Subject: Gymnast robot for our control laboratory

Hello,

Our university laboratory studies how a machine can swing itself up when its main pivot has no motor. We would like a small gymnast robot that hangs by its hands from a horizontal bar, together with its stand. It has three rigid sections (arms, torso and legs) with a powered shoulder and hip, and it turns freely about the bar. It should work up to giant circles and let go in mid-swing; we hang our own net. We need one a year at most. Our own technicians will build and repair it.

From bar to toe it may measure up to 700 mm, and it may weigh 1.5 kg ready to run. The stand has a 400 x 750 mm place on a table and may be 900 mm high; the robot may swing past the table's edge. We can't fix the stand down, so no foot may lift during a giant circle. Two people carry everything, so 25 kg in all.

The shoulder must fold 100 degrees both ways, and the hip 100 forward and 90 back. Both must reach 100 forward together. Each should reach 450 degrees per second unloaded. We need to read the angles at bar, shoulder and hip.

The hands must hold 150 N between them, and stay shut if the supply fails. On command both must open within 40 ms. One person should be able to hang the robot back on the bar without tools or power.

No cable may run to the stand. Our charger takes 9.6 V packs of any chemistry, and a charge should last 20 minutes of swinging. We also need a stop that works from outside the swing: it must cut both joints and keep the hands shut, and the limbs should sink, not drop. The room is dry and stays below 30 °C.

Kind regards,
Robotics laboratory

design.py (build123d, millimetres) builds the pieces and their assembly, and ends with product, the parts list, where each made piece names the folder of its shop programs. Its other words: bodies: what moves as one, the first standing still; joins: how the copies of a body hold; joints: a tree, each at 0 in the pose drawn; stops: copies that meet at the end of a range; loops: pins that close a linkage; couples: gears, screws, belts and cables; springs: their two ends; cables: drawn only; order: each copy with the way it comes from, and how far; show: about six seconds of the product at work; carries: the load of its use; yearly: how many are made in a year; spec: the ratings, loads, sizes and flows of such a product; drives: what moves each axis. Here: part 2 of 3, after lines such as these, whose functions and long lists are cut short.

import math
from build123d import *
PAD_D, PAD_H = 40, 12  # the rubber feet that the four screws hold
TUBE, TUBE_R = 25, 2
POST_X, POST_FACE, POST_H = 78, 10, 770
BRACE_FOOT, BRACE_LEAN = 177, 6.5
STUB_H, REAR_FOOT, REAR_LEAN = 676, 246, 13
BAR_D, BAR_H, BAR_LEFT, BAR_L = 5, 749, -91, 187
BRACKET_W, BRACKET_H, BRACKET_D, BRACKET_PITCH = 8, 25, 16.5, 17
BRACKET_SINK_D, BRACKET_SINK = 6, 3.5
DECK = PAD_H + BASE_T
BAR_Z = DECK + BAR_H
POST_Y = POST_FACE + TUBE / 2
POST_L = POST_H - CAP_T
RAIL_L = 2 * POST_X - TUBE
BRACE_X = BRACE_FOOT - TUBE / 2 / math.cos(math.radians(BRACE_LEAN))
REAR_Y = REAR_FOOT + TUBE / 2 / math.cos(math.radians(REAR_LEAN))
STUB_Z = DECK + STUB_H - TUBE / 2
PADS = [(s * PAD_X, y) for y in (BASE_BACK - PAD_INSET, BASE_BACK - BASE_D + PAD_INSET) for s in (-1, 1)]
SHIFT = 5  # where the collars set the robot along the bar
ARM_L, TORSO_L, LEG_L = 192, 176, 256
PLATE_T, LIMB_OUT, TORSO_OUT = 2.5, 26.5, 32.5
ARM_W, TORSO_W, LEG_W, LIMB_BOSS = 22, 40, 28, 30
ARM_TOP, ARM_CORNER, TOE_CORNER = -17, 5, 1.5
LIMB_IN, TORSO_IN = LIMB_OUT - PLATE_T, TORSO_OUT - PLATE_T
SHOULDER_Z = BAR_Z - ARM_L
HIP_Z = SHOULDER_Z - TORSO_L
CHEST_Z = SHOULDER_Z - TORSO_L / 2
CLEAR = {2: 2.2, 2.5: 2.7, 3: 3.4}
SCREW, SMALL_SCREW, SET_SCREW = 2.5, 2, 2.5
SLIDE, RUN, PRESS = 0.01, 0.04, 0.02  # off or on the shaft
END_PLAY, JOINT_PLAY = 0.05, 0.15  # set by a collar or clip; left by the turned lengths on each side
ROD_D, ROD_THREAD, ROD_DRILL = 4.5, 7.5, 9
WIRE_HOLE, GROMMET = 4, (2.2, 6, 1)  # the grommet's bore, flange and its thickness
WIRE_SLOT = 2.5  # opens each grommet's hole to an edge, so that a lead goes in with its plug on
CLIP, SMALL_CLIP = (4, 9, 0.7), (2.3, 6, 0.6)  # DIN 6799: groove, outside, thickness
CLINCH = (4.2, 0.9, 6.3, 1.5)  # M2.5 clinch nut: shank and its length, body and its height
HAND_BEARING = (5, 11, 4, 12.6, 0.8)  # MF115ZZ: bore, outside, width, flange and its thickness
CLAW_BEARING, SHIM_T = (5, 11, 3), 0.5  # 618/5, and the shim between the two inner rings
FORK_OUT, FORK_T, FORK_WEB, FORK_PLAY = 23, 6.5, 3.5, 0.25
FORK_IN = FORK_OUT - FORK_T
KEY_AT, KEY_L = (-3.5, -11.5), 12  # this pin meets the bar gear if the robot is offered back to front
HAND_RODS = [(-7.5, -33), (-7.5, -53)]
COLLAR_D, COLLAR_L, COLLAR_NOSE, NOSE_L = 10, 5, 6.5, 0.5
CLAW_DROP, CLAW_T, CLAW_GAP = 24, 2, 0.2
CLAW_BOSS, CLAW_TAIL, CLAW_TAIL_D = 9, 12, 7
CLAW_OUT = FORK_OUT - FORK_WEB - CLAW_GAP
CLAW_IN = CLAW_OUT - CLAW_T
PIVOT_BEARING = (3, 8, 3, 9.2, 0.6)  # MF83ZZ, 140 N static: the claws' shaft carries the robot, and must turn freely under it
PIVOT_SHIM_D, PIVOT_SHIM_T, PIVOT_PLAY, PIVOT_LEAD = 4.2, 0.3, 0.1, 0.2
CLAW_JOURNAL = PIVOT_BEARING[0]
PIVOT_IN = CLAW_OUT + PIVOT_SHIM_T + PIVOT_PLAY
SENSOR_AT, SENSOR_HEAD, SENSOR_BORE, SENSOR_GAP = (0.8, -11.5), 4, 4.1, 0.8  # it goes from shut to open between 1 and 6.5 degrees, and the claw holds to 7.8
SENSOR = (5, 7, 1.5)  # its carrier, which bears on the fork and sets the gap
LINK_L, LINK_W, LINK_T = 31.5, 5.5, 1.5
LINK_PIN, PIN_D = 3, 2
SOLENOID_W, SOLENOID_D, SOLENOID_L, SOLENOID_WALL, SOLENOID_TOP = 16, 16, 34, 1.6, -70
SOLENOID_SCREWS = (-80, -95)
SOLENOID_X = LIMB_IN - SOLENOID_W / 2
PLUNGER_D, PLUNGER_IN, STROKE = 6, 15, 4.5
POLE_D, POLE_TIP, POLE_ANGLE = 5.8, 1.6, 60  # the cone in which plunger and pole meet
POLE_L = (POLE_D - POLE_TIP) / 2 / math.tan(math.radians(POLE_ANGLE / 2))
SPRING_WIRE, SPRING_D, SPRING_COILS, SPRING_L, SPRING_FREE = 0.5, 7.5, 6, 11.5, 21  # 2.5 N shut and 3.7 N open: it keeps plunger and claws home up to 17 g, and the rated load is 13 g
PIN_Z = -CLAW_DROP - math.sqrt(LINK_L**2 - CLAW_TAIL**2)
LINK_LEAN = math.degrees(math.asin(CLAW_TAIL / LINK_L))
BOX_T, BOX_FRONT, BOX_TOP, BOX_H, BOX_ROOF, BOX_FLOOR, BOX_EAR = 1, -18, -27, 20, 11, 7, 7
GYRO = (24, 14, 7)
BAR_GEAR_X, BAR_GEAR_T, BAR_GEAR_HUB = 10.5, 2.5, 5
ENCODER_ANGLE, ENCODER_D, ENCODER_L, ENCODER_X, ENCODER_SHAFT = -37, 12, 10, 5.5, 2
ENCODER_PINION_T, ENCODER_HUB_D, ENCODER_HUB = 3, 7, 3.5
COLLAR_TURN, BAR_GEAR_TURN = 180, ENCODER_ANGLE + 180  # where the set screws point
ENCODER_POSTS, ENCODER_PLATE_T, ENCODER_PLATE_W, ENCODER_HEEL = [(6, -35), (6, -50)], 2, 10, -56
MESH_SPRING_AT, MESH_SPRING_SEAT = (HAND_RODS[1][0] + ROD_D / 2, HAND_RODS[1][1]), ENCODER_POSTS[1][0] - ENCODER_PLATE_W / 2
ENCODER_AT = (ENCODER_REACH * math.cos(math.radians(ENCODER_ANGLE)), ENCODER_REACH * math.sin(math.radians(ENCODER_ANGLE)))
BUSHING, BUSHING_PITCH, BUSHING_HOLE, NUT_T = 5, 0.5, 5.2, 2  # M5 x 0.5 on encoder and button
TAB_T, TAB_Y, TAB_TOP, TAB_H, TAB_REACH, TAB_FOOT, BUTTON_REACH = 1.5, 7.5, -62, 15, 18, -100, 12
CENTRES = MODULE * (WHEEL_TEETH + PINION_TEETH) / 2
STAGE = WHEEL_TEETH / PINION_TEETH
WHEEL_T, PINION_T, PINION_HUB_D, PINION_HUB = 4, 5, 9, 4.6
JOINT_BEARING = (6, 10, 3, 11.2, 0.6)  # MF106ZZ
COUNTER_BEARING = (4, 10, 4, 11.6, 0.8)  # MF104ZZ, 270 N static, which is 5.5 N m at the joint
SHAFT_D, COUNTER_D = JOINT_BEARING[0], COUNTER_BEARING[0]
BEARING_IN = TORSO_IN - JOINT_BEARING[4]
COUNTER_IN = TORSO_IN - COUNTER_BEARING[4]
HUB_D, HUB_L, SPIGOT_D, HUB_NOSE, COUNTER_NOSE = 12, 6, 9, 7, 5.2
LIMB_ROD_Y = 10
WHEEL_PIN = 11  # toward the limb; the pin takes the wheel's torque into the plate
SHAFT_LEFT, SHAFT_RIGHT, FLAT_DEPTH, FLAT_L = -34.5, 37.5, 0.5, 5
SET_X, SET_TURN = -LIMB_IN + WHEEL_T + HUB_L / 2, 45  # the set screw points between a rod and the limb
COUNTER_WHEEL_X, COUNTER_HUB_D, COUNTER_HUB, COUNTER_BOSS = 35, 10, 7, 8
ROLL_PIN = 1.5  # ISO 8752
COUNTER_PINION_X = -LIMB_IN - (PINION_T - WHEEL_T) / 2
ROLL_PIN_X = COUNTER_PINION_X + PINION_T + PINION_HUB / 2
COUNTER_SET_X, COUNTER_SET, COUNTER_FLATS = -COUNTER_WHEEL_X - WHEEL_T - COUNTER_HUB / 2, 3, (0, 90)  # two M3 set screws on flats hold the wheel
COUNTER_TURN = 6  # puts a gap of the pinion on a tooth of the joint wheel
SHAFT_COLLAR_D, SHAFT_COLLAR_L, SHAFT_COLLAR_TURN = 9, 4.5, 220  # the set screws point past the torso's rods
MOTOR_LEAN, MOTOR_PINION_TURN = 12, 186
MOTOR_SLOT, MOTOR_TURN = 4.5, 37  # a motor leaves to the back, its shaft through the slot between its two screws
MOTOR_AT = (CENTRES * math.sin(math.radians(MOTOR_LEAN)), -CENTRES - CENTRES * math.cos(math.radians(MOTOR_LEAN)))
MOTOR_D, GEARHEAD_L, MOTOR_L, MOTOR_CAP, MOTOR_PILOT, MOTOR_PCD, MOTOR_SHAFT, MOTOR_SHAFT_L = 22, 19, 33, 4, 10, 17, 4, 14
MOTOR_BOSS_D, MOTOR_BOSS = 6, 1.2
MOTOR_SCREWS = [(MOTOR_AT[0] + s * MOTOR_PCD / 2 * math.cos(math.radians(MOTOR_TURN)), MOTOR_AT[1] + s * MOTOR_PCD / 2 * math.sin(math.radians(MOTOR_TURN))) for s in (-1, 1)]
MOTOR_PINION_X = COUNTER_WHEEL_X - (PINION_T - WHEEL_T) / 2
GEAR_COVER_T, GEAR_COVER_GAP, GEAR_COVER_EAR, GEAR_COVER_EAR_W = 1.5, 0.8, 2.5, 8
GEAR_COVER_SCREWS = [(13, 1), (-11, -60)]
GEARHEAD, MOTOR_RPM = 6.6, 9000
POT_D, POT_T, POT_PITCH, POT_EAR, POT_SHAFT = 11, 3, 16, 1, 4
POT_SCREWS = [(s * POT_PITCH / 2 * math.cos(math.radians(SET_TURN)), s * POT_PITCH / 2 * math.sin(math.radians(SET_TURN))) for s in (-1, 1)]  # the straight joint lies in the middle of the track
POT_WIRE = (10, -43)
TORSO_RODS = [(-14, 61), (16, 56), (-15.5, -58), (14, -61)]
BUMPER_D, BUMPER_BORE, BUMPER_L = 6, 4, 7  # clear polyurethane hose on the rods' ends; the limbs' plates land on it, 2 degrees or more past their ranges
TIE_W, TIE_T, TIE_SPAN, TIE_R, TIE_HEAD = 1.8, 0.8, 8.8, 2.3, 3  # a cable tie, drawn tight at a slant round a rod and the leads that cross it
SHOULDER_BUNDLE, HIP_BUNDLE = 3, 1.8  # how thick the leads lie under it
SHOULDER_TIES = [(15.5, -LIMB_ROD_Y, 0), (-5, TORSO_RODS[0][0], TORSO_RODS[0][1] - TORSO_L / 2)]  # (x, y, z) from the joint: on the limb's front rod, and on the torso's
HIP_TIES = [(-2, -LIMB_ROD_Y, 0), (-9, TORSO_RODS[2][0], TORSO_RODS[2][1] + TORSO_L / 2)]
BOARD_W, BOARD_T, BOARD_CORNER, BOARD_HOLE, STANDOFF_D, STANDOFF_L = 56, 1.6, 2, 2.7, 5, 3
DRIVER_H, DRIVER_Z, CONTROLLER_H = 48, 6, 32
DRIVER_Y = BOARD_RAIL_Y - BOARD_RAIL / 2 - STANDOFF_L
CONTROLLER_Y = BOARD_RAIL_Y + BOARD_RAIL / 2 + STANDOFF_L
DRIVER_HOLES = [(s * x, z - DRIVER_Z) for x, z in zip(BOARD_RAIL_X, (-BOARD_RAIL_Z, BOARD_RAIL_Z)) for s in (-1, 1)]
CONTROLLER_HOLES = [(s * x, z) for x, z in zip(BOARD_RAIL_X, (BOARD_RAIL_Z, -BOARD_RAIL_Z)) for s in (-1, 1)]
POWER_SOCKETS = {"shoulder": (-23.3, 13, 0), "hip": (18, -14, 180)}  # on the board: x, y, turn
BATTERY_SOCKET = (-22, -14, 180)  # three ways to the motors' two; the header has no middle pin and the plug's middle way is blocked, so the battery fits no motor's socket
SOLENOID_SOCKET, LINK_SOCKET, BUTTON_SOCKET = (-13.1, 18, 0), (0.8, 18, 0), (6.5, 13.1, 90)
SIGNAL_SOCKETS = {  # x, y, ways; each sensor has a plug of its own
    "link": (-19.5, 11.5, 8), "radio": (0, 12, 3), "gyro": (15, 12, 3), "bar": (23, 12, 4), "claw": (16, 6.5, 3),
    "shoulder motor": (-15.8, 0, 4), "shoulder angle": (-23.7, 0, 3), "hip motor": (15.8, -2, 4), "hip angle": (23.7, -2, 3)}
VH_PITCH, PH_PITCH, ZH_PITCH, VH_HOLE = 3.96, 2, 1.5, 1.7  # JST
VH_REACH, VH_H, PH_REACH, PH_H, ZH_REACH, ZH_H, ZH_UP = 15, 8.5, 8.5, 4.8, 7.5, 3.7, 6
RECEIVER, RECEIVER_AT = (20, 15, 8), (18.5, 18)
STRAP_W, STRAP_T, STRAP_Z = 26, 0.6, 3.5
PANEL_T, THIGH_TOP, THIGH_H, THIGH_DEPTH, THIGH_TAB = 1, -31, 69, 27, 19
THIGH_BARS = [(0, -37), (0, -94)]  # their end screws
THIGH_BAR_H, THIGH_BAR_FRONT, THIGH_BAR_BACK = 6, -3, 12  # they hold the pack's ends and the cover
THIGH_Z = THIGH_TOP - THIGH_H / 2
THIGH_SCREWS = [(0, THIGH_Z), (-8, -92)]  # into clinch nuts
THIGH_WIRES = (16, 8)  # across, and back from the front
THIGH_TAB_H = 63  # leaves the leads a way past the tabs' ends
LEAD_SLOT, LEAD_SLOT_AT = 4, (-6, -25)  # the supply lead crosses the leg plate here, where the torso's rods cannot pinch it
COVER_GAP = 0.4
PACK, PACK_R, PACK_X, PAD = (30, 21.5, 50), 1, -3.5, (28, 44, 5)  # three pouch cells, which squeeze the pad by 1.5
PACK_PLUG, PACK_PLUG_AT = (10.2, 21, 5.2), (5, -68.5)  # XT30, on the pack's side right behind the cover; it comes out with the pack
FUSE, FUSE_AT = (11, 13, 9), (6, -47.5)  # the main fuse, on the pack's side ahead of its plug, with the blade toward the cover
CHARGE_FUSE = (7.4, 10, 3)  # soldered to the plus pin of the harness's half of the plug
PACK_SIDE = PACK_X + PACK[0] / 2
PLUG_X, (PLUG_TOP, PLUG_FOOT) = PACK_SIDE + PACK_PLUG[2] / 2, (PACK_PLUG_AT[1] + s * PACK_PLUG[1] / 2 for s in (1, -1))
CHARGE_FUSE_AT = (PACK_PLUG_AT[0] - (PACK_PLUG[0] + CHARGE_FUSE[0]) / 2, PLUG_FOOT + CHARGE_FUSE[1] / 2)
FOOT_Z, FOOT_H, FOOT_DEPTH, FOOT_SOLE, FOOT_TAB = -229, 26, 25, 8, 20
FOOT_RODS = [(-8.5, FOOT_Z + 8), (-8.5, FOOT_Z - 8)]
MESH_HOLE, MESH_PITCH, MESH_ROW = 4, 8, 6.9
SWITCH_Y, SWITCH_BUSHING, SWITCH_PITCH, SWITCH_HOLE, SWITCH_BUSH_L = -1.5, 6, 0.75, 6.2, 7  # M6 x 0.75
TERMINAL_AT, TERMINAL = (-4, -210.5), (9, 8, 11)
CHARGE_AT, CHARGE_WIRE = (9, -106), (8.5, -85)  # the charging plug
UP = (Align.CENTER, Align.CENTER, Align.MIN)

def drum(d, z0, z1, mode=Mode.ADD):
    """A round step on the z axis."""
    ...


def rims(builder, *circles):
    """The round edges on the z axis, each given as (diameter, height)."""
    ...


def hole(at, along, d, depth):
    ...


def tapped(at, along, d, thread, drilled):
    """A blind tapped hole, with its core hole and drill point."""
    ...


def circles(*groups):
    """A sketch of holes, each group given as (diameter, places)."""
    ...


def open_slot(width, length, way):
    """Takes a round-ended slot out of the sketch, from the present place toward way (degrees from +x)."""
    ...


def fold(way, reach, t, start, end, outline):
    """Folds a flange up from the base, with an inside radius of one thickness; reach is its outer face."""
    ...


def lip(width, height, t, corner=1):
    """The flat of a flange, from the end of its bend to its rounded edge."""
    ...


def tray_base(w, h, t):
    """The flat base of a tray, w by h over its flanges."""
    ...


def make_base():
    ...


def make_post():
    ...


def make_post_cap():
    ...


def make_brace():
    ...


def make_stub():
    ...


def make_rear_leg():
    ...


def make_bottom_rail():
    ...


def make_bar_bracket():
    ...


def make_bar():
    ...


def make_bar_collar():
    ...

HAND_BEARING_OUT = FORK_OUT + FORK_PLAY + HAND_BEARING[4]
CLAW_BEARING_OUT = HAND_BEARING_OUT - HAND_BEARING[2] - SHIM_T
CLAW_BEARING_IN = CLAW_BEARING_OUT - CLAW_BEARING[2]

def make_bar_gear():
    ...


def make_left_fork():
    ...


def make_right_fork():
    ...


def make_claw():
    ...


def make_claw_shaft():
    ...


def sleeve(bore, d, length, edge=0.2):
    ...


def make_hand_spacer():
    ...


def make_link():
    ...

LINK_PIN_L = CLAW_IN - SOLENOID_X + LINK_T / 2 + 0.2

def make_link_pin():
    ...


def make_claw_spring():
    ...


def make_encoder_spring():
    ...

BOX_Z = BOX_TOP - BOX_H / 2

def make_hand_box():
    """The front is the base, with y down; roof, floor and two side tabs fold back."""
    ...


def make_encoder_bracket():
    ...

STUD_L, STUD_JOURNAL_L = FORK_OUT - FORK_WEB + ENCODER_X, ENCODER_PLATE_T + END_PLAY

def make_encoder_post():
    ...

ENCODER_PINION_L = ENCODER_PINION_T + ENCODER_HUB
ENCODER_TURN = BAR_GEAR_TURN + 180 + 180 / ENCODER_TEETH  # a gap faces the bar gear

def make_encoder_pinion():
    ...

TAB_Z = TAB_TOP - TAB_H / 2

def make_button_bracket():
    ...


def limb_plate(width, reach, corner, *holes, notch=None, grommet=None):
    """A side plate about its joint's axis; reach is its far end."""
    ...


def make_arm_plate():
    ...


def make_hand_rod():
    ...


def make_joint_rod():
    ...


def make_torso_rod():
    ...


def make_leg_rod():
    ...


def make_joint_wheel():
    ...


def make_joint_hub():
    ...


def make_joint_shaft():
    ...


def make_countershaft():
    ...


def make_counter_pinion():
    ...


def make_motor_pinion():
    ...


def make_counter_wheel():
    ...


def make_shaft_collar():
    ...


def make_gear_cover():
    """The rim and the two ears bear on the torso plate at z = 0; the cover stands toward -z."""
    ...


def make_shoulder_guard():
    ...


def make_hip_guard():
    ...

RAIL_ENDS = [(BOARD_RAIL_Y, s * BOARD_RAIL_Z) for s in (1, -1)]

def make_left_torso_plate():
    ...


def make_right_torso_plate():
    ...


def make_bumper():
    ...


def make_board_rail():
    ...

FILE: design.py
def board(height, holes, *more_holes):
    with BuildPart() as bare:
        with BuildSketch():
            RectangleRounded(BOARD_W, height, BOARD_CORNER)
        extrude(amount=BOARD_T)
        extrude(circles((BOARD_HOLE, holes), *more_holes), BOARD_T, mode=Mode.SUBTRACT)
    return bare.part


def make_driver_board():
    motor_pins = [(x + s * VH_PITCH / 2, y) for x, y, _ in POWER_SOCKETS.values() for s in (-1, 1)]
    battery_pins = [(BATTERY_SOCKET[0] + k * VH_PITCH, BATTERY_SOCKET[1]) for k in (-1, 0, 1)]
    return board(DRIVER_H, DRIVER_HOLES, (VH_HOLE, motor_pins + battery_pins))


def make_controller_board():
    return board(CONTROLLER_H, CONTROLLER_HOLES)


# ---------------------------------------------------------------- legs


def make_leg_plate():
    screws = [*THIGH_BARS, *THIGH_SCREWS, *FOOT_RODS, TERMINAL_AT]
    return limb_plate(LEG_W, -LEG_L, TOE_CORNER, (CLEAR[SCREW], screws), (SWITCH_HOLE, [(SWITCH_Y, FOOT_Z)]), notch=LEAD_SLOT_AT, grommet=CHARGE_WIRE)


def make_thigh_panel():
    """The front is the base, with y down; top, bottom and two side tabs fold back round the battery."""
    t, w, h = PANEL_T, 2 * LIMB_IN, THIGH_H
    with BuildPart() as panel:
        tray_base(w, h, t)
        for way, s in ((270, 1), (90, -1)):
            with BuildSketch(mode=Mode.PRIVATE) as flange:
                add(lip(w - 4 * t, THIGH_DEPTH, t))
                with Locations((s * THIGH_WIRES[0], THIGH_WIRES[1])):
                    Circle(WIRE_HOLE / 2, mode=Mode.SUBTRACT)
                    open_slot(WIRE_SLOT, w, 90 - 90 * s)
            fold(way, h / 2, t, 2 * t - w / 2, w / 2 - 2 * t, flange.sketch)
        for way, s in ((0, -1), (180, 1)):
            holes = circles(*[(d, [(s * (z - THIGH_Z), y + LEG_W / 2) for y, z in places]) for d, places in ((CLEAR[SCREW], THIGH_BARS), (CLINCH[0], THIGH_SCREWS))])
            fold(way, w / 2, t, -THIGH_TAB_H / 2, THIGH_TAB_H / 2, lip(THIGH_TAB_H, THIGH_TAB, t) - holes)
    return panel.part


def make_thigh_bar():
    half = LIMB_IN - PANEL_T
    with BuildPart() as bar:
        with Locations((0, (THIGH_BAR_FRONT + THIGH_BAR_BACK) / 2)):
            Box(2 * half, THIGH_BAR_BACK - THIGH_BAR_FRONT, THIGH_BAR_H)
        for s in (-1, 1):
            tapped((s * half, 0, 0), (-s, 0, 0), SCREW, ROD_THREAD, ROD_DRILL)
        tapped((0, THIGH_BAR_BACK, 0), (0, -1, 0), SCREW, ROD_THREAD, ROD_DRILL)
    return bar.part


def make_battery_cover():
    with BuildPart() as cover:
        with BuildSketch():
            RectangleRounded(2 * (LIMB_IN - COVER_GAP), THIGH_H - 2 * (PANEL_T + COVER_GAP), 2)
        extrude(amount=PANEL_T)
        extrude(circles((CLEAR[SCREW], [(0, z - THIGH_Z) for _, z in THIGH_BARS])), PANEL_T, mode=Mode.SUBTRACT)
    return cover.part


def make_battery_pad():
    with BuildPart() as pad:
        with BuildSketch():
            RectangleRounded(PAD[0], PAD[1], 3)
        extrude(amount=PAD[2])
    return pad.part


def mesh(middle):
    """Three staggered rows of holes."""
    return circles((MESH_HOLE, [((k - (4 - row % 2) / 2) * MESH_PITCH, middle + (row - 1) * MESH_ROW) for row in range(3) for k in range(5 - row % 2)]))


def make_foot_plate():
    """The perforated front is the base, with y down; instep, sole and two side tabs fold back."""
    t, w, h = PANEL_T, 2 * LIMB_IN, FOOT_H
    with BuildPart() as foot:
        tray_base(w, h, t)
        extrude(mesh(0), t, mode=Mode.SUBTRACT)
        fold(270, h / 2, t, 2 * t - w / 2, w / 2 - 2 * t, lip(w - 4 * t, FOOT_DEPTH, t) - mesh(FOOT_DEPTH / 2 + t / 2))
        fold(90, h / 2, t, 2 * t - w / 2, w / 2 - 2 * t, lip(w - 4 * t, FOOT_SOLE, t))
        holes = circles((CLEAR[SCREW], [(z - FOOT_Z, y + LEG_W / 2) for y, z in FOOT_RODS]), (SWITCH_HOLE, [(0, SWITCH_Y + LEG_W / 2)]))
        for way in (0, 180):
            fold(way, w / 2, t, 2 * t - h / 2, h / 2 - 2 * t, lip(h - 4 * t, FOOT_TAB, t) - holes)
    return foot.part


# ---------------------------------------------------------------- bought parts


def socket(af, top, depth):
    with BuildSketch(Plane.XY.offset(top)) as key:
        RegularPolygon(af / 2, 6, major_radius=False)
    extrude(key.sketch, -depth, mode=Mode.SUBTRACT)


def make_pan_screw(d, length):
    head, high = 2 * d, {2: 1.6, 2.5: 2.1}[d]  # ISO 7045
    with BuildPart() as screw:
        drum(head, 0, high)
        fillet(rims(screw, (head, high)), 0.5 * high)
        drum(d, -length, 0)
        with Locations((0, 0, high)), PolarLocations(0, 2, angular_range=180):
            Box(d, d / 4, high, mode=Mode.SUBTRACT)
    return screw.part


def make_cap_screw(length):
    with BuildPart() as screw:  # ISO 4762 M3
        drum(5.5, 0, 3)
        drum(3, -length, 0)
        socket(2.5, 3, 1.6)
    return screw.part


def make_countersunk_screw(d, length):
    head = 2.24 * d  # ISO 10642
    with BuildPart() as screw:
        Cone(d / 2, head / 2, (head - d) / 2, align=(Align.CENTER, Align.CENTER, Align.MAX))
        drum(d, -length, (d - head) / 2)
        socket(0.6 * d, 0, 0.44 * d)
    return screw.part


def make_set_screw(d, length):
    with BuildPart() as screw:  # ISO 4026
        drum(d, -length, 0)
        chamfer(rims(screw, (d, -length)), 0.12 * d)
        socket(d / 2, 0, 0.4 * d)
    return screw.part


def make_nut(d, af):
    with BuildPart() as nut:
        with BuildSketch():
            RegularPolygon(af / 2, 6, major_radius=False)
            Circle(d / 2, mode=Mode.SUBTRACT)
        extrude(amount=NUT_T)
    return nut.part


def make_pin(d, length):
    with BuildPart() as pin:
        drum(d, 0, length)
        chamfer(pin.edges().filter_by(GeomType.CIRCLE), 0.2)
    return pin.part


def make_clinch_nut():
    shank, length, body, height = CLINCH
    with BuildPart() as nut:
        drum(body, 0, height)
        drum(shank, -length, 0)
        drum(SCREW, -length, height, Mode.SUBTRACT)
    return nut.part


def make_shim(bore, d, t):
    with BuildPart() as shim:
        drum(d, 0, t)
        drum(bore, 0, t, Mode.SUBTRACT)
    return shim.part


def make_e_clip(sizes):
    groove, outside, t = sizes
    with BuildPart() as clip:
        with BuildSketch():
            Circle(outside / 2)
            Circle(groove / 2, mode=Mode.SUBTRACT)
            Rectangle(outside, 0.85 * groove, align=(Align.MIN, Align.CENTER), mode=Mode.SUBTRACT)
        extrude(amount=t)
    return clip.part


def make_rubber_foot():
    with BuildPart() as foot:
        drum(PAD_D, 0, PAD_H)
        fillet(rims(foot, (PAD_D, 0)), 2)
        drum(8, 0, PAD_H, Mode.SUBTRACT)  # its M8 insert
    return foot.part


def make_grommet(wall):
    bore, flange, t = GROMMET
    with BuildPart() as grommet:
        drum(flange, -t, wall + t)
        fillet(grommet.edges().filter_by(GeomType.CIRCLE), t / 2)
        drum(flange, 0, wall, Mode.SUBTRACT)
        drum(WIRE_HOLE, 0, wall)
        drum(bore, -t, wall + t, Mode.SUBTRACT)
    return grommet.part


def make_cable_tie(bundle):
    """The rod passes the origin, and the leads lie beside it toward +x."""
    with BuildPart() as tie:
        with BuildSketch():
            with Locations((bundle / 2, 0)):
                RectangleRounded(ROD_D + bundle + 2 * TIE_T, TIE_SPAN + 2 * TIE_T, TIE_R + TIE_T)
                RectangleRounded(ROD_D + bundle, TIE_SPAN, TIE_R, mode=Mode.SUBTRACT)
        extrude(amount=TIE_W / 2, both=True)
        with Locations((0, TIE_SPAN / 2 + TIE_T / 2)):
            Box(TIE_HEAD, TIE_HEAD, TIE_HEAD, align=(Align.CENTER, Align.MIN, Align.CENTER))
    return tie.part


def make_standoff():
    return sleeve(CLEAR[SCREW], STANDOFF_D, STANDOFF_L)


def race(sizes):
    return sizes[0] + 0.35 * (sizes[1] - sizes[0])


def make_inner_ring(sizes):
    with BuildPart() as ring:
        drum(race(sizes), 0, sizes[2])
        drum(race(sizes) + 0.6, sizes[2] / 3, 2 * sizes[2] / 3)  # the row of balls
        drum(sizes[0], 0, sizes[2], Mode.SUBTRACT)
    return ring.part


def make_outer_ring(sizes):
    with BuildPart() as ring:
        drum(sizes[1], 0, sizes[2])
        if sizes[3:]:
            drum(sizes[3], 0, sizes[4])
        drum(race(sizes) + 0.02, 0, sizes[2], Mode.SUBTRACT)
        drum(race(sizes) + 0.62, sizes[2] / 3 - 0.01, 2 * sizes[2] / 3 + 0.01, Mode.SUBTRACT)
    return ring.part


MOTOR_BACK = GEARHEAD_L + MOTOR_L + MOTOR_CAP


def make_gearmotor():
    """The mounting face lies on z = 0, the shaft points up."""
    with BuildPart() as motor:
        drum(MOTOR_PILOT - RUN, 0, 2)
        drum(MOTOR_D, -GEARHEAD_L, 0)
        drum(MOTOR_D - 1, -GEARHEAD_L - 0.5, -GEARHEAD_L)
        drum(MOTOR_D, -GEARHEAD_L - MOTOR_L, -GEARHEAD_L - 0.5)
        drum(MOTOR_D - 2, -MOTOR_BACK, -GEARHEAD_L - MOTOR_L)  # encoder and terminals
        drum(MOTOR_BOSS_D, -MOTOR_BACK - MOTOR_BOSS, -MOTOR_BACK)
        chamfer(rims(motor, (MOTOR_D - 2, -MOTOR_BACK), (MOTOR_D, -GEARHEAD_L - MOTOR_L)), 0.6)
        drum(MOTOR_SHAFT + RUN, -8, 2, Mode.SUBTRACT)
        for s in (-1, 1):
            hole((s * MOTOR_PCD / 2, 0, 0), (0, 0, -1), SMALL_SCREW, 5)
    return motor.part


def make_gearmotor_shaft():
    with BuildPart() as shaft:
        drum(MOTOR_SHAFT - SLIDE, -8, MOTOR_SHAFT_L)
        with Locations((MOTOR_SHAFT / 2 - FLAT_DEPTH, 0, 4)):
            Box(MOTOR_SHAFT, MOTOR_SHAFT, MOTOR_SHAFT_L, align=(Align.MIN, Align.CENTER, Align.MIN), mode=Mode.SUBTRACT)
    return shaft.part


def make_potentiometer():
    with BuildPart() as pot:
        drum(POT_D, 0, POT_T)
        with BuildSketch():
            SlotCenterToCenter(POT_PITCH, 4.5, rotation=90)
        extrude(amount=POT_EAR)
        drum(HUB_NOSE + RUN, 0, POT_T, Mode.SUBTRACT)
        drum(HUB_NOSE + 2 + RUN, POT_EAR, POT_T - 1, Mode.SUBTRACT)
        extrude(circles((CLEAR[SMALL_SCREW], [(0, POT_PITCH / 2), (0, -POT_PITCH / 2)])), POT_EAR, mode=Mode.SUBTRACT)
    return pot.part


def make_potentiometer_rotor():
    with BuildPart() as rotor:
        drum(HUB_NOSE, NOSE_L, POT_T + 1)
        drum(HUB_NOSE + 2, POT_EAR + END_PLAY, POT_T - 1 - END_PLAY)  # the wiper's disc
        with BuildSketch():
            Circle(POT_SHAFT / 2)
            with Locations((0, -FLAT_DEPTH)):
                Rectangle(POT_SHAFT, POT_SHAFT, mode=Mode.INTERSECT)
        extrude(amount=POT_T + 1, mode=Mode.SUBTRACT)
    return rotor.part


ENCODER_BUSH_L = ENCODER_PLATE_T + 2.5
ENCODER_PINION_X = ENCODER_X + ENCODER_BUSH_L + 0.3


def make_encoder():
    with BuildPart() as encoder:
        drum(ENCODER_D, -ENCODER_L, 0)
        chamfer(rims(encoder, (ENCODER_D, -ENCODER_L)), 1)
        drum(BUSHING, 0, ENCODER_BUSH_L)
        drum(ENCODER_SHAFT + RUN, -4, ENCODER_BUSH_L, Mode.SUBTRACT)
        drum(ENCODER_D - 3, -4 - END_PLAY, -3 + END_PLAY, Mode.SUBTRACT)
    return encoder.part


def make_encoder_shaft():
    with BuildPart() as shaft:
        drum(ENCODER_SHAFT - SLIDE, -3, ENCODER_PINION_X - ENCODER_X + ENCODER_PINION_L)
        drum(ENCODER_D - 4, -4, -3)  # the code disc
    return shaft.part


def pole_cone(z, mode=Mode.ADD):
    """The cone that points down from z."""
    with Locations((0, 0, z - POLE_L)):
        Cone(POLE_TIP / 2, POLE_D / 2, POLE_L, align=UP, mode=mode)


def make_solenoid():
    """The steel frame, with its top face on z = 0."""
    w = SOLENOID_WALL
    with BuildPart() as frame:
        with BuildSketch(Plane.XZ):
            with Locations((0, -SOLENOID_L / 2)):
                RectangleRounded(SOLENOID_W, SOLENOID_L, 1)
                Rectangle(SOLENOID_W - 2 * w, SOLENOID_L - 2 * w, mode=Mode.SUBTRACT)
        extrude(amount=SOLENOID_D / 2, both=True)
        drum(PLUNGER_D, -SOLENOID_L + w, -PLUNGER_IN - STROKE)  # the pole, on which the plunger ends
        pole_cone(-PLUNGER_IN - STROKE, Mode.SUBTRACT)
        drum(PLUNGER_D + 0.1, -w, 0, Mode.SUBTRACT)
        for z in SOLENOID_SCREWS:
            hole((SOLENOID_W / 2, 0, z - SOLENOID_TOP), (-1, 0, 0), SCREW, w)
    return frame.part


def make_solenoid_coil():
    w = SOLENOID_WALL
    with BuildPart() as coil:
        with BuildSketch(Plane.XY.offset(-w)):
            RectangleRounded(SOLENOID_W - 2 * w - 1, SOLENOID_D, 2.5)
            Circle(PLUNGER_D / 2 + 0.05, mode=Mode.SUBTRACT)
        extrude(amount=2 * w - SOLENOID_L)
    return coil.part


def make_plunger():
    pin = PIN_Z - SOLENOID_TOP
    with BuildPart() as plunger:
        drum(PLUNGER_D, -PLUNGER_IN, SPRING_L)
        pole_cone(-PLUNGER_IN)
        drum(CLIP[0], SPRING_L, SPRING_L + CLIP[2] + 0.05)
        drum(PLUNGER_D, SPRING_L + CLIP[2] + 0.05, pin + 3)
        with Locations((0, 0, pin - 3.5)):
            Box(LINK_T + 0.2, PLUNGER_D, 7, align=UP, mode=Mode.SUBTRACT)
        hole((-PLUNGER_D, 0, pin), (1, 0, 0), PIN_D, 2 * PLUNGER_D)
    return plunger.part


def make_module(sizes, corner=1):
    with BuildPart() as case:
        with BuildSketch():
            RectangleRounded(sizes[0], sizes[1], corner)
        extrude(amount=sizes[2])
    return case.part


def make_claw_sensor():
    """The carrier bears on z = 0, and the head looks down."""
    with BuildPart() as sensor:
        add(make_module(SENSOR, 0.5))
        drum(SENSOR_HEAD, CLAW_OUT + SENSOR_GAP - FORK_OUT, 0)
    return sensor.part


def make_button():
    """The bezel bears on z = 0."""
    with BuildPart() as button:
        drum(8, 0, 1.5)
        drum(4.5, 1.5, 3.5)
        fillet(rims(button, (8, 1.5), (4.5, 3.5)), 0.7)
        drum(BUSHING, -6, 0)
        drum(4, -9, -6)
    return button.part


def make_switch():
    """The body bears on z = 0, behind the panel."""
    with BuildPart() as switch:
        with Locations((0, 0, -10)):
            Box(8, 13, 10, align=UP)
        drum(SWITCH_BUSHING, 0, SWITCH_BUSH_L)
        drum(2.6, SWITCH_BUSH_L, 13)
        fillet(rims(switch, (2.6, 13)), 1)
    return switch.part


def make_terminal_block():
    with BuildPart() as block:
        add(make_module(TERMINAL, 2))
        hole((0, 0, 0), (0, 0, 1), SCREW, 5)
    return block.part


def make_side_socket(ways, pitch, reach, high):
    """A side-entry header with its plug in: the pins' row lies on the x axis, the leads leave toward +y."""
    wide = (ways - 1) * pitch + (4.5 if pitch < 2 else 3.9)
    with BuildPart() as header:
        with Locations((0, -1.4, 0)):
            Box(wide, 0.75 * reach + 1.4, high, align=(Align.CENTER, Align.MIN, Align.MIN))
        with Locations((0, 0, 0.5)):
            Box(wide - 0.8, reach, high - 1, align=(Align.CENTER, Align.MIN, Align.MIN))
        with Locations((0, 0.75 * reach, high)):  # the key
            Box(wide / 3, reach / 2, 1, mode=Mode.SUBTRACT)
    return header.part


def make_top_socket(ways):
    """A top-entry ZH header with its plug in."""
    wide = (ways - 1) * ZH_PITCH + 3
    with BuildPart() as header:
        Box(wide, 3.5, 4.5, align=UP)
        Box(wide - 0.8, 2.7, ZH_UP, align=UP)
        with Locations((0, 1.75, 4.5)):  # the key
            Box(wide / 3, 0.8, 4, mode=Mode.SUBTRACT)
    return header.part


def make_strap():
    with BuildPart() as strap:
        with BuildSketch():
            RectangleRounded(2 * (TORSO_OUT + STRAP_T), TORSO_W + 2 * STRAP_T, STRAP_T)
            Rectangle(2 * TORSO_OUT, TORSO_W, mode=Mode.SUBTRACT)
        extrude(amount=STRAP_W / 2, both=True)
    return strap.part


# ---------------------------------------------------------------- places

HANDS = Location((SHIFT, 0, BAR_Z))
CHEST = Location((SHIFT, 0, CHEST_Z))
SHOULDER = Location((SHIFT, 0, SHOULDER_Z))
LEGS = Location((SHIFT, 0, HIP_Z))
JOINTS = (SHOULDER, LEGS * Rotation(0, 180, 0))
DRIVER = CHEST * Location(Plane((0, DRIVER_Y, DRIVER_Z), x_dir=(1, 0, 0), z_dir=(0, -1, 0)))
CONTROLLER = CHEST * Location(Plane((0, CONTROLLER_Y, 0), x_dir=(-1, 0, 0), z_dir=(0, 1, 0)))
SIDES = (-1, 1)


def across(x, at=(0, 0), way=1, turn=0):
    """A place at (y, z) = at, with the piece's z toward way along x, and its x turned from +y about +x."""
    return Location(Plane((x, *at), x_dir=(0, math.cos(math.radians(turn)), math.sin(math.radians(turn))), z_dir=(way, 0, 0)))


def radial(x, at, turn, reach):
    """A place at reach from the axis through at, pointing outward."""
    way = Vector(0, math.cos(math.radians(turn)), math.sin(math.radians(turn)))
    return Location(Plane(Vector(x, *at) + way * reach, x_dir=(1, 0, 0), z_dir=way))


def facing(x, y, z, way=1):
    """A place with the piece's z toward way along y."""
    return Location(Plane((x, y, z), x_dir=(1, 0, 0), z_dir=(0, way, 0)))


def lashed(at, head):
    """A cable tie's place on a rod, at a slant to rod and leads, with its head up (1) or down (-1)."""
    return Location(Plane(at, x_dir=(0, 1, 0), z_dir=(head, 0, 1)))


def on_board(frame, x, y, turn=0):
    return frame * Location((x, y, BOARD_T), (0, 0, turn))


if __name__ == "__main__":
    post, post_cap, brace, stub, rear_leg = make_post(), make_post_cap(), make_brace(), make_stub(), make_rear_leg()
    bracket, bar_collar, claw, hand_spacer, bumper = make_bar_bracket(), make_bar_collar(), make_claw(), make_hand_spacer(), make_bumper()
    arm_plate, leg_plate, board_rail, thigh_bar = make_arm_plate(), make_leg_plate(), make_board_rail(), make_thigh_bar()
    hand_rod, encoder_post, joint_rod, torso_rod, leg_rod = make_hand_rod(), make_encoder_post(), make_joint_rod(), make_torso_rod(), make_leg_rod()
    joint_wheel, joint_hub, joint_shaft, countershaft = make_joint_wheel(), make_joint_hub(), make_joint_shaft(), make_countershaft()
    counter_pinion, counter_wheel, motor_pinion, shaft_collar = make_counter_pinion(), make_counter_wheel(), make_motor_pinion(), make_shaft_collar()
    gearmotor, gearmotor_shaft, pot, pot_rotor = make_gearmotor(), make_gearmotor_shaft(), make_potentiometer(), make_potentiometer_rotor()
    bearings = (HAND_BEARING, CLAW_BEARING, PIVOT_BEARING, JOINT_BEARING, COUNTER_BEARING)
    hand_inner, claw_inner, pivot_inner, joint_inner, counter_inner = map(make_inner_ring, bearings)
    hand_outer, claw_outer, pivot_outer, joint_outer, counter_outer = map(make_outer_ring, bearings)
    shim, pivot_shim = make_shim(BAR_D, COLLAR_NOSE, SHIM_T), make_shim(CLAW_JOURNAL, PIVOT_SHIM_D, PIVOT_SHIM_T)
    small_clip, clinch_nut, hub_screw = make_e_clip(SMALL_CLIP), make_clinch_nut(), make_set_screw(COUNTER_SET, 3)
    shoulder_tie, hip_tie = make_cable_tie(SHOULDER_BUNDLE), make_cable_tie(HIP_BUNDLE)
    gear_cover = make_gear_cover()
    pan = {length: make_pan_screw(SCREW, length) for length in (4, 5, 6, 8, 10, 12, 16)}
    small_pan = {length: make_pan_screw(SMALL_SCREW, length) for length in (3, 6)}
    rubber_foot, base_screw, rail_screw, cap_screw = make_rubber_foot(), make_countersunk_screw(8, 16), make_countersunk_screw(SCREW, 6), make_cap_screw(16)
    set_screw, long_set_screw, bar_set_screw = make_set_screw(SET_SCREW, 2.5), make_set_screw(SET_SCREW, 3), make_set_screw(3, 4)
    plate_grommet, panel_grommet = make_grommet(PLATE_T), make_grommet(PANEL_T)
    nut, arm_nut, standoff, roll_pin, short_pin = make_nut(BUSHING, 7), make_nut(SCREW, 5), make_standoff(), make_pin(ROLL_PIN, 8), make_pin(PIN_D, 6)
    power_socket, top_socket = make_side_socket(2, VH_PITCH, VH_REACH, VH_H), {ways: make_top_socket(ways) for ways in (2, 3, 4, 8)}
    bracket_at = [Location(Plane((s * POST_X, POST_FACE, BAR_Z), x_dir=(0, 0, 1), z_dir=(0, -1, 0))) for s in SIDES]
    collars = [(-HAND_BEARING_OUT, -1), (-CLAW_BEARING_IN, 1), (HAND_BEARING_OUT, 1)]
    counter, limb_rods = (0, -CENTRES), [(s * LIMB_ROD_Y, 0) for s in SIDES]
    board_screws = [DRIVER * Pos(x, y) for x, y in DRIVER_HOLES] + [CONTROLLER * Pos(x, y) for x, y in CONTROLLER_HOLES]
    signal = {name: on_board(CONTROLLER, x, y) for name, (x, y, _) in SIGNAL_SOCKETS.items()}
    solenoid_at = HANDS * Pos(SOLENOID_X, 0, SOLENOID_TOP)
    button_x = BUTTON_REACH - LIMB_IN
    assembly = Compound(children=[
        Location((0, 0, PAD_H)) * make_base(),  # Base-1
        *[Location((x, y, 0)) * rubber_foot for x, y in PADS],  # Rubber foot
        *[Location((x, y, DECK)) * base_screw for x, y in PADS],  # Base screw
        *[Location((s * POST_X, POST_Y, DECK)) * post for s in SIDES],  # Post
        *[Location((s * POST_X, POST_Y, DECK + POST_L)) * post_cap for s in SIDES],  # Post cap
        *[Location((s * BRACE_X, POST_Y, DECK), (0, 0, 90 - 90 * s)) * Rotation(0, -BRACE_LEAN, 0) * brace for s in SIDES],  # Brace
        *[Location(Plane((s * POST_X, POST_FACE + TUBE, STUB_Z), x_dir=(0, 0, 1), z_dir=(0, 1, 0))) * stub for s in SIDES],  # Stub
        *[Location((s * POST_X, REAR_Y, DECK), (0, 0, 90)) * Rotation(0, -REAR_LEAN, 0) * rear_leg for s in SIDES],  # Rear leg
        across(-RAIL_L / 2, (POST_Y, DECK + TUBE / 2)) * make_bottom_rail(),  # Bottom rail-1
        bracket_at[0] * bracket,  # Left bracket-1
        bracket_at[1] * bracket,  # Right bracket-1
        *[place * Pos(s * BRACKET_PITCH / 2, 0, BRACKET_D - BRACKET_SINK) * cap_screw for place in bracket_at for s in SIDES],  # Bracket screw
        *[place * Pos(0, 0, POST_FACE + BAR_D / 2 + 4) * bar_set_screw for place in bracket_at],  # Bar set screw
        across(BAR_LEFT, (0, BAR_Z)) * make_bar(),  # Bar-1
        *[HANDS * across(x, way=way, turn=COLLAR_TURN) * bar_collar for x, way in collars],  # Bar collar
        *[HANDS * radial(x + way * (COLLAR_L + NOSE_L) / 2, (0, 0), COLLAR_TURN, COLLAR_D / 2) * set_screw for x, way in collars],  # Collar screw
        HANDS * across(BAR_GEAR_X, turn=BAR_GEAR_TURN) * make_bar_gear(),  # Bar gear-1
        HANDS * radial(BAR_GEAR_X - BAR_GEAR_HUB / 2, (0, 0), BAR_GEAR_TURN, COLLAR_D / 2) * set_screw,  # Collar screw-4
        *[HANDS * across(s * HAND_BEARING_OUT, way=-s) * hand_inner for s in SIDES],  # Hand bearing inner ring
        *[HANDS * across(s * HAND_BEARING_OUT, way=-s) * hand_outer for s in SIDES],  # Hand bearing outer ring
        *[HANDS * across(s * CLAW_BEARING_OUT, way=s) * shim for s in SIDES],  # Bearing shim
        *[HANDS * across(s * CLAW_BEARING_OUT, way=-s) * claw_inner for s in SIDES],  # Claw bearing inner ring

        *[HANDS * across(s * CLAW_BEARING_OUT, way=-s) * claw_outer for s in SIDES],  # Claw bearing outer ring
        HANDS * across(-FORK_OUT) * make_left_fork(),  # Left fork-1
        HANDS * across(FORK_OUT, way=-1, turn=180) * make_right_fork(),  # Right fork-1
        HANDS * across(-FORK_OUT, KEY_AT) * make_pin(PIN_D, KEY_L),  # Key pin-1
        *[HANDS * across(s * PIVOT_IN, (0, -CLAW_DROP), s) * pivot_inner for s in SIDES],  # Pivot bearing inner ring
        *[HANDS * across(s * PIVOT_IN, (0, -CLAW_DROP), s) * pivot_outer for s in SIDES],  # Pivot bearing outer ring
        *[HANDS * across(s * CLAW_OUT, (0, -CLAW_DROP), s) * pivot_shim for s in SIDES],  # Pivot shim
        HANDS * across(0, (0, -CLAW_DROP)) * make_claw_shaft(),  # Claw shaft-1
        *[HANDS * across(x, (0, -CLAW_DROP)) * claw for x in (-CLAW_OUT, CLAW_IN)],  # Claw
        HANDS * across(CLAW_IN, (CLAW_TAIL, -CLAW_DROP), -1) * make_link_pin(),  # Link pin-1
        HANDS * across(CLAW_IN - LINK_PIN_L, (CLAW_TAIL, -CLAW_DROP), -1, 180) * small_clip,  # Link clip-1
        HANDS * across(SOLENOID_X - LINK_T / 2, (0, PIN_Z), turn=90 - LINK_LEAN) * make_link(),  # Link-1
        HANDS * across(SOLENOID_X - PLUNGER_D / 2, (0, PIN_Z)) * short_pin,  # Plunger pin-1
        solenoid_at * make_solenoid(),  # Solenoid-1
        solenoid_at * make_solenoid_coil(),  # Solenoid coil-1
        solenoid_at * make_plunger(),  # Plunger-1
        solenoid_at * make_claw_spring(),  # Claw spring-1
        solenoid_at * Pos(0, 0, SPRING_L) * Rotation(0, 0, -90) * make_e_clip(CLIP),  # Spring clip-1
        HANDS * across(FORK_OUT, SENSOR_AT) * make_claw_sensor(),  # Claw sensor-1
        HANDS * facing(0, BOX_FRONT, BOX_Z) * make_hand_box(),  # Hand box-1
        HANDS * facing(0, BOX_FRONT + BOX_T, BOX_Z) * make_module(GYRO),  # Gyro-1
        *[HANDS * across(BOX_T - FORK_IN, at) * hand_rod for at in HAND_RODS],  # Hand rod
        *[HANDS * across(s * FORK_OUT, at, s) * hand_spacer for s in SIDES for at in HAND_RODS],  # Hand spacer
        *[HANDS * across(s * LIMB_OUT, at, s) * pan[16] for s in SIDES for at in HAND_RODS],  # Hand screw
        *[HANDS * across(FORK_WEB - FORK_OUT, at) * encoder_post for at in ENCODER_POSTS],  # Encoder post
        HANDS * across(ENCODER_X) * make_encoder_bracket(),  # Encoder bracket-1
        *[HANDS * across(ENCODER_X + STUD_JOURNAL_L, at, turn=180) * small_clip for at in ENCODER_POSTS],  # Post clip
        HANDS * facing(ENCODER_X + ENCODER_PLATE_T / 2, *MESH_SPRING_AT) * make_encoder_spring(),  # Encoder spring-1
        HANDS * across(ENCODER_X, ENCODER_AT) * make_encoder(),  # Encoder-1
        HANDS * across(ENCODER_X, ENCODER_AT) * make_encoder_shaft(),  # Encoder shaft-1
        HANDS * across(ENCODER_X + ENCODER_PLATE_T, ENCODER_AT) * nut,  # Panel nut-1
        HANDS * across(ENCODER_PINION_X, ENCODER_AT, turn=ENCODER_TURN) * make_encoder_pinion(),  # Encoder pinion-1
        HANDS * radial(ENCODER_PINION_X + ENCODER_PINION_T + ENCODER_HUB / 2, ENCODER_AT, ENCODER_TURN, ENCODER_HUB_D / 2) * make_set_screw(SMALL_SCREW, 2.5),  # Encoder screw-1
        *[SHOULDER * across(x) * arm_plate for x in (-LIMB_OUT, LIMB_IN)],  # Arm plate
        *[HANDS * across(LIMB_OUT, (0, z)) * pan[4] for z in SOLENOID_SCREWS],  # Solenoid screw
        *[HANDS * across(-LIMB_OUT, (0, z), -1) * pan[6] for z in SOLENOID_SCREWS],  # Arm screw
        *[HANDS * across(TAB_T - LIMB_IN, (0, z)) * arm_nut for z in SOLENOID_SCREWS],  # Arm nut
        HANDS * across(-LIMB_IN) * make_button_bracket(),  # Button bracket-1
        HANDS * facing(button_x, TAB_Y - TAB_T, TAB_Z, -1) * make_button(),  # Release button-1
        HANDS * facing(button_x, TAB_Y, TAB_Z) * nut,  # Panel nut-2
        *[j * across(-LIMB_IN) * joint_wheel for j in JOINTS],  # Joint wheel
        *[j * across(LIMB_IN, way=-1) * joint_hub for j in JOINTS],  # Joint hub
        *[j * across(WHEEL_T - LIMB_IN, at) * joint_rod for j in JOINTS for at in limb_rods],  # Joint rod
        *[j * across(-LIMB_OUT, at, -1) * pan[12] for j in JOINTS for at in limb_rods],  # Wheel screw
        *[j * across(-LIMB_OUT, (0, WHEEL_PIN)) * short_pin for j in JOINTS],  # Wheel pin
        *[j * across(LIMB_OUT, at) * pan[8] for j in JOINTS for at in limb_rods],  # Joint screw
        *[j * across(0, turn=SET_TURN - 90) * joint_shaft for j in JOINTS],  # Joint shaft
        *[j * radial(SET_X, (0, 0), SET_TURN, SHAFT_D / 2 - FLAT_DEPTH + 3) * long_set_screw for j in JOINTS],  # Shaft screw
        *[j * across(s * BEARING_IN, way=s) * joint_inner for j in JOINTS for s in SIDES],  # Joint bearing inner ring
        *[j * across(s * BEARING_IN, way=s) * joint_outer for j in JOINTS for s in SIDES],  # Joint bearing outer ring
        *[j * across(TORSO_OUT, turn=SET_TURN - 90) * pot for j in JOINTS],  # Potentiometer
        *[j * across(TORSO_OUT, turn=SET_TURN - 90) * pot_rotor for j in JOINTS],  # Potentiometer rotor
        *[j * across(TORSO_OUT + POT_EAR, at) * small_pan[3] for j in JOINTS for at in POT_SCREWS],  # Potentiometer screw
        *[j * across(0, counter, turn=COUNTER_TURN) * countershaft for j in JOINTS],  # Countershaft
        *[j * across(COUNTER_PINION_X, counter, turn=COUNTER_TURN) * counter_pinion for j in JOINTS],  # Counter pinion
        *[j * across(-COUNTER_WHEEL_X, counter, -1, COUNTER_TURN) * counter_wheel for j in JOINTS],  # Counter wheel
        *[j * radial(ROLL_PIN_X, counter, COUNTER_TURN, -4) * roll_pin for j in JOINTS],  # Spring pin
        *[j * radial(COUNTER_SET_X, counter, COUNTER_TURN + way, COUNTER_D / 2 - FLAT_DEPTH + 3) * hub_screw for j in JOINTS for way in COUNTER_FLATS],  # Hub screw
        *[j * across(s * (COUNTER_IN - END_PLAY), counter, -s, SHAFT_COLLAR_TURN) * shaft_collar for j in JOINTS for s in SIDES],  # Shaft collar
        *[j * radial(s * (COUNTER_IN - END_PLAY - (SHAFT_COLLAR_L + NOSE_L) / 2), counter, SHAFT_COLLAR_TURN, SHAFT_COLLAR_D / 2) * set_screw for j in JOINTS for s in SIDES],  # Counter screw
        *[j * across(s * COUNTER_IN, counter, s) * counter_inner for j in JOINTS for s in SIDES],  # Counter bearing inner ring
        *[j * across(s * COUNTER_IN, counter, s) * counter_outer for j in JOINTS for s in SIDES],  # Counter bearing outer ring
        *[j * across(-TORSO_IN, MOTOR_AT, -1, MOTOR_TURN) * gearmotor for j in JOINTS],  # Gearmotor
        *[j * across(-TORSO_IN, MOTOR_AT, -1, MOTOR_PINION_TURN) * gearmotor_shaft for j in JOINTS],  # Gearmotor shaft
        *[j * across(-TORSO_OUT, at, -1) * small_pan[6] for j in JOINTS for at in MOTOR_SCREWS],  # Motor screw
        *[j * across(-MOTOR_PINION_X, MOTOR_AT, -1, MOTOR_PINION_TURN) * motor_pinion for j in JOINTS],  # Motor pinion
        *[j * radial(-MOTOR_PINION_X - PINION_T - PINION_HUB / 2, MOTOR_AT, MOTOR_PINION_TURN, PINION_HUB_D / 2) * long_set_screw for j in JOINTS],  # Pinion screw
        *[j * across(TORSO_IN, POT_WIRE) * plate_grommet for j in JOINTS],  # Plate grommet
        LEGS * across(-LIMB_OUT, CHARGE_WIRE) * plate_grommet,  # Plate grommet-3
        CHEST * across(-TORSO_IN, way=-1, turn=180) * make_left_torso_plate(),  # Left torso plate-1
        CHEST * across(TORSO_IN) * make_right_torso_plate(),  # Right torso plate-1
        *[CHEST * across(-TORSO_IN, at) * torso_rod for at in TORSO_RODS],  # Torso rod
        *[CHEST * across(s * TORSO_OUT, at, s) * pan[8] for s in SIDES for at in TORSO_RODS],  # Torso screw
        *[CHEST * across(s * TORSO_IN, at, -s) * bumper for s in SIDES for at in TORSO_RODS],  # Bumper
        JOINTS[0] * across(BUMPER_L - TORSO_IN) * make_shoulder_guard(),  # Shoulder guard-1
        JOINTS[1] * across(BUMPER_L - TORSO_IN) * make_hip_guard(),  # Hip guard-1
        *[j * across(-TORSO_OUT) * gear_cover for j in JOINTS],  # Gear cover
        *[j * across(-TORSO_OUT - GEAR_COVER_EAR, at, -1) * pan[5] for j in JOINTS for at in GEAR_COVER_SCREWS],  # Gear cover screw
        *[SHOULDER * lashed(at, head) * shoulder_tie for at, head in zip(SHOULDER_TIES, (1, -1))],  # Shoulder tie
        *[LEGS * lashed(at, head) * hip_tie for at, head in zip(HIP_TIES, (-1, 1))],  # Hip tie
        *[CHEST * Pos(0, *at) * board_rail for at in RAIL_ENDS],  # Board rail
        *[CHEST * across(s * TORSO_OUT, at, s) * rail_screw for s in SIDES for at in RAIL_ENDS],  # Rail screw
        DRIVER * make_driver_board(),  # Driver board-1
        CONTROLLER * make_controller_board(),  # Controller board-1
        *[place * Pos(0, 0, -STANDOFF_L) * standoff for place in board_screws],  # Board spacer
        *[place * Pos(0, 0, BOARD_T) * pan[10] for place in board_screws],  # Board screw
        *[on_board(DRIVER, *place) * power_socket for place in POWER_SOCKETS.values()],  # Power connector
        on_board(DRIVER, *BATTERY_SOCKET) * make_side_socket(3, VH_PITCH, VH_REACH, VH_H),  # Battery connector-1
        on_board(DRIVER, *SOLENOID_SOCKET) * make_side_socket(4, PH_PITCH, PH_REACH, PH_H),  # Solenoid connector-1
        on_board(DRIVER, *LINK_SOCKET) * make_side_socket(8, ZH_PITCH, ZH_REACH, ZH_H),  # Link connector-1
        signal["link"] * top_socket[8],  # Signal connector-1
        *[signal[name] * top_socket[4] for name in ("bar", "shoulder motor", "hip motor")],  # Encoder connector
        *[signal[name] * top_socket[3] for name in ("gyro", "claw", "shoulder angle", "hip angle")],  # Sensor connector
        on_board(DRIVER, *BUTTON_SOCKET) * top_socket[2],  # Button connector-1
        signal["radio"] * top_socket[3],  # Radio connector-1
        on_board(DRIVER, *RECEIVER_AT) * make_module(RECEIVER),  # Receiver-1
        CHEST * Pos(0, 0, STRAP_Z) * make_strap(),  # Strap-1
        *[LEGS * across(x) * leg_plate for x in (-LIMB_OUT, LIMB_IN)],  # Leg plate
        LEGS * facing(0, -LEG_W / 2, THIGH_Z) * make_thigh_panel(),  # Thigh panel-1
        LEGS * facing(0, -LEG_W / 2, FOOT_Z) * make_foot_plate(),  # Foot plate-1
        *[LEGS * Pos(0, *at) * thigh_bar for at in THIGH_BARS],  # Thigh bar
        *[LEGS * across(PANEL_T - LIMB_IN, at) * leg_rod for at in FOOT_RODS],  # Leg rod
        *[LEGS * across(s * LIMB_OUT, at, s) * pan[8] for s in SIDES for at in THIGH_BARS + FOOT_RODS],  # Leg screw
        *[LEGS * across(s * (LIMB_IN - PANEL_T), at, -s) * clinch_nut for s in SIDES for at in THIGH_SCREWS],  # Thigh nut
        *[LEGS * across(s * LIMB_OUT, at, s) * pan[5] for s in SIDES for at in THIGH_SCREWS],  # Thigh screw
        LEGS * facing(PACK_X, PANEL_T - LEG_W / 2, THIGH_Z) * make_battery_pad(),  # Battery pad-1
        LEGS * Pos(PACK_X, THIGH_BAR_BACK - PACK[1] / 2, THIGH_Z - PACK[2] / 2) * make_module(PACK, PACK_R),  # Battery pack-1
        LEGS * across(PACK_SIDE, PACK_PLUG_AT) * make_module(PACK_PLUG, 0.5),  # Battery plug-1
        LEGS * across(PACK_SIDE, FUSE_AT) * make_module(FUSE),  # Fuse holder-1
        LEGS * across(PLUG_X - CHARGE_FUSE[2] / 2, CHARGE_FUSE_AT) * make_module(CHARGE_FUSE),  # Charge fuse-1
        LEGS * facing(0, THIGH_BAR_BACK, THIGH_Z) * make_battery_cover(),  # Battery cover-1
        *[LEGS * facing(0, THIGH_BAR_BACK + PANEL_T, z) * pan[6] for _, z in THIGH_BARS],  # Cover screw
        *[LEGS * Pos(THIGH_WIRES[0], THIGH_WIRES[1] - LEG_W / 2, z) * panel_grommet for z in (THIGH_TOP - PANEL_T, THIGH_TOP - THIGH_H)],  # Panel grommet
        LEGS * across(-LIMB_OUT, CHARGE_AT, -1) * make_module((5, 10, 3), 0.5),  # Charging plug-1
        LEGS * across(PANEL_T - LIMB_IN, (SWITCH_Y, FOOT_Z), -1) * make_switch(),  # Main switch-1
        LEGS * across(-LIMB_OUT, (SWITCH_Y, FOOT_Z), -1) * make_nut(SWITCH_BUSHING, 8),  # Switch nut-1
        LEGS * across(-LIMB_IN, TERMINAL_AT) * make_terminal_block(),  # Terminal block-1
        LEGS * across(-LIMB_OUT, TERMINAL_AT, -1) * pan[6],  # Terminal screw-1
    ])


def copies(name, *numbers):
    return [f"{name}-{n}" for n in numbers]


def made(name, material, finish=None):
    return {name: {"folder": name.lower().replace(" ", "_"), "material": material, "finish": finish or material}}


def bought(what, finish, grams, *names, **more):
    """One bought unit; grams has one figure for each of its named parts."""
    return {name: {"bought": what, "finish": finish, "grams": g, **more} for name, g in zip(names, grams)}


def thread(male, d, pitch, start, end):
    return {"male": male, "d": d, "pitch": pitch, "from": list(start), "to": list(end)}


def put(names, way=None, travel=None, **more):
    return {"put": names if isinstance(names, list) else [names], **({"from": way, "travel": travel} if way else {}), **more}


def outward(turn, joint=0):
    """The way out of a cross hole that is turned from +y about +x, in the shoulder (0) or the hip (1)."""
    return [0, math.cos(math.radians(turn)), math.sin(math.radians(turn)) * (-1 if joint else 1)]


def spot(frame, x, y, z):
    return list((frame * Pos(x, y, z)).position)


def hinge(name, on, moves, at, **more):
    return {"name": name, "type": "hinge", "on": on, "moves": moves, "at": at, "axis": [1, 0, 0], **more}


LEFT, RIGHT, FRONT, BACK, BELOW, ABOVE = [-1, 0, 0], [1, 0, 0], [0, -1, 0], [0, 1, 0], [0, 0, -1], [0, 0, 1]
STEEL, PLATE, SHEET, STAINLESS, BRASS, GEAR = "mild steel S235", "aluminium 6061-T6", "aluminium 5052-H32", "stainless steel 303", "brass C360", "steel C45"
TOUGH, CREAM, BLACKENED = "alloy steel 42CrMo4", "#eee3bd paint", "blackened steel"
DRIVEN = ("shoulder", "hip")
RATIO, EFFICIENCY, MOTOR_NM_PER_AMP, MOTOR_AMPS, BRIDGE_AMPS = GEARHEAD * STAGE**2, 0.83, 0.0102, 1.5, (2.9, 1.5)  # a motor's lasting current, and the bridges' limits
JOINT_SPEED, JOINT_NM_PER_AMP = MOTOR_RPM * 6 / RATIO, MOTOR_NM_PER_AMP * RATIO * EFFICIENCY
DRIVER_PLUGS = [*copies("Power connector", 1, 2), "Battery connector-1", "Solenoid connector-1", "Link connector-1", "Button connector-1"]
CONTROLLER_PLUGS = ["Signal connector-1", *copies("Encoder connector", 1, 2, 3), *copies("Sensor connector", 1, 2, 3, 4), "Radio connector-1"]


def bearing(kind, n):
    return [f"{kind} bearing inner ring-{n}", f"{kind} bearing outer ring-{n}"]


def limb_parts(k):
    """What the shoulder (0) or the hip (1) has on its limb."""
    n, pair = k + 1, (2 * k + 1, 2 * k + 2)
    return [f"{name}-{n}" for name in ("Joint wheel", "Wheel pin", "Joint hub", "Joint shaft", "Shaft screw", "Potentiometer rotor")] + [c for name in ("Joint rod", "Wheel screw", "Joint screw", "Joint bearing inner ring") for c in copies(name, *pair)]


def counter_parts(k):
    return [f"{name}-{k + 1}" for name in ("Countershaft", "Counter pinion", "Spring pin", "Counter wheel")] + [c for name in ("Shaft collar", "Counter screw", "Hub screw", "Counter bearing inner ring") for c in copies(name, 2 * k + 1, 2 * k + 2)]


def countershaft_steps(k):
    n, near, far = k + 1, (LEFT, RIGHT)[k], (RIGHT, LEFT)[k]
    return {"group": f"{DRIVEN[k]} countershaft", "steps": [
        put(f"Countershaft-{n}"), put(f"Counter pinion-{n}", near, 35), put(f"Spring pin-{n}", outward(COUNTER_TURN, k), 12),
        put(f"Shaft collar-{2 * k + 1}", near, 25), put(f"Shaft collar-{2 * k + 2}", far, 12)]}


def plate_steps(k):
    """The left (0) or right (1) torso plate, with its bearings."""
    inside, outside = (RIGHT, LEFT)[k], (LEFT, RIGHT)[k]
    return [
        put(("Left torso plate-1", "Right torso plate-1")[k]), put(f"Plate grommet-{2 - k}", outside, 6),
        *[put(bearing(kind, n), inside, 6) for kind in ("Joint", "Counter") for n in ((1, 4), (2, 3))[k]]]


def motor_steps(k):
    """A motor goes into the closed torso from the back, and then onto its pilot."""
    return [put([f"Gearmotor-{k + 1}", f"Gearmotor shaft-{k + 1}"], path=[[(2.4, -2.4)[k], 0, 0], [0, 30, 0]]), put(copies("Motor screw", 2 * k + 1, 2 * k + 2), (LEFT, RIGHT)[k], 10)]


def wheel_steps(k):
    """The wheel goes onto its limb's plate, and the shaft into the wheel; the shaft then pilots the limb's other plate until that is screwed tight."""
    n, pair, near, far = k + 1, (2 * k + 1, 2 * k + 2), (LEFT, RIGHT)[k], (RIGHT, LEFT)[k]
    return [put(f"Joint wheel-{n}", far, 8), put(f"Joint shaft-{n}", far, 24), put(f"Shaft screw-{n}", outward(SET_TURN, k), 6),
            put(copies("Joint rod", *pair), far, 5), put(copies("Wheel screw", *pair), near, 14), put(f"Wheel pin-{n}", near, 8)]


def joint_steps(k):
    n, near, far = k + 1, (LEFT, RIGHT)[k], (RIGHT, LEFT)[k]
    return [
        put([f"Potentiometer-{n}", f"Potentiometer rotor-{n}"], far, 8), put(copies("Potentiometer screw", 2 * k + 1, 2 * k + 2), far, 6),
        put(f"Counter wheel-{n}", near, 16), *[put(f"Hub screw-{2 * k + m}", outward(COUNTER_TURN + way, k), 6) for m, way in enumerate(COUNTER_FLATS, 1)],
        put(f"Motor pinion-{n}", near, 12), put(f"Pinion screw-{n}", outward(MOTOR_PINION_TURN, k), 6),
        put(f"Gear cover-{n}", near, 20), put(copies("Gear cover screw", 2 * k + 1, 2 * k + 2), near, 8)]
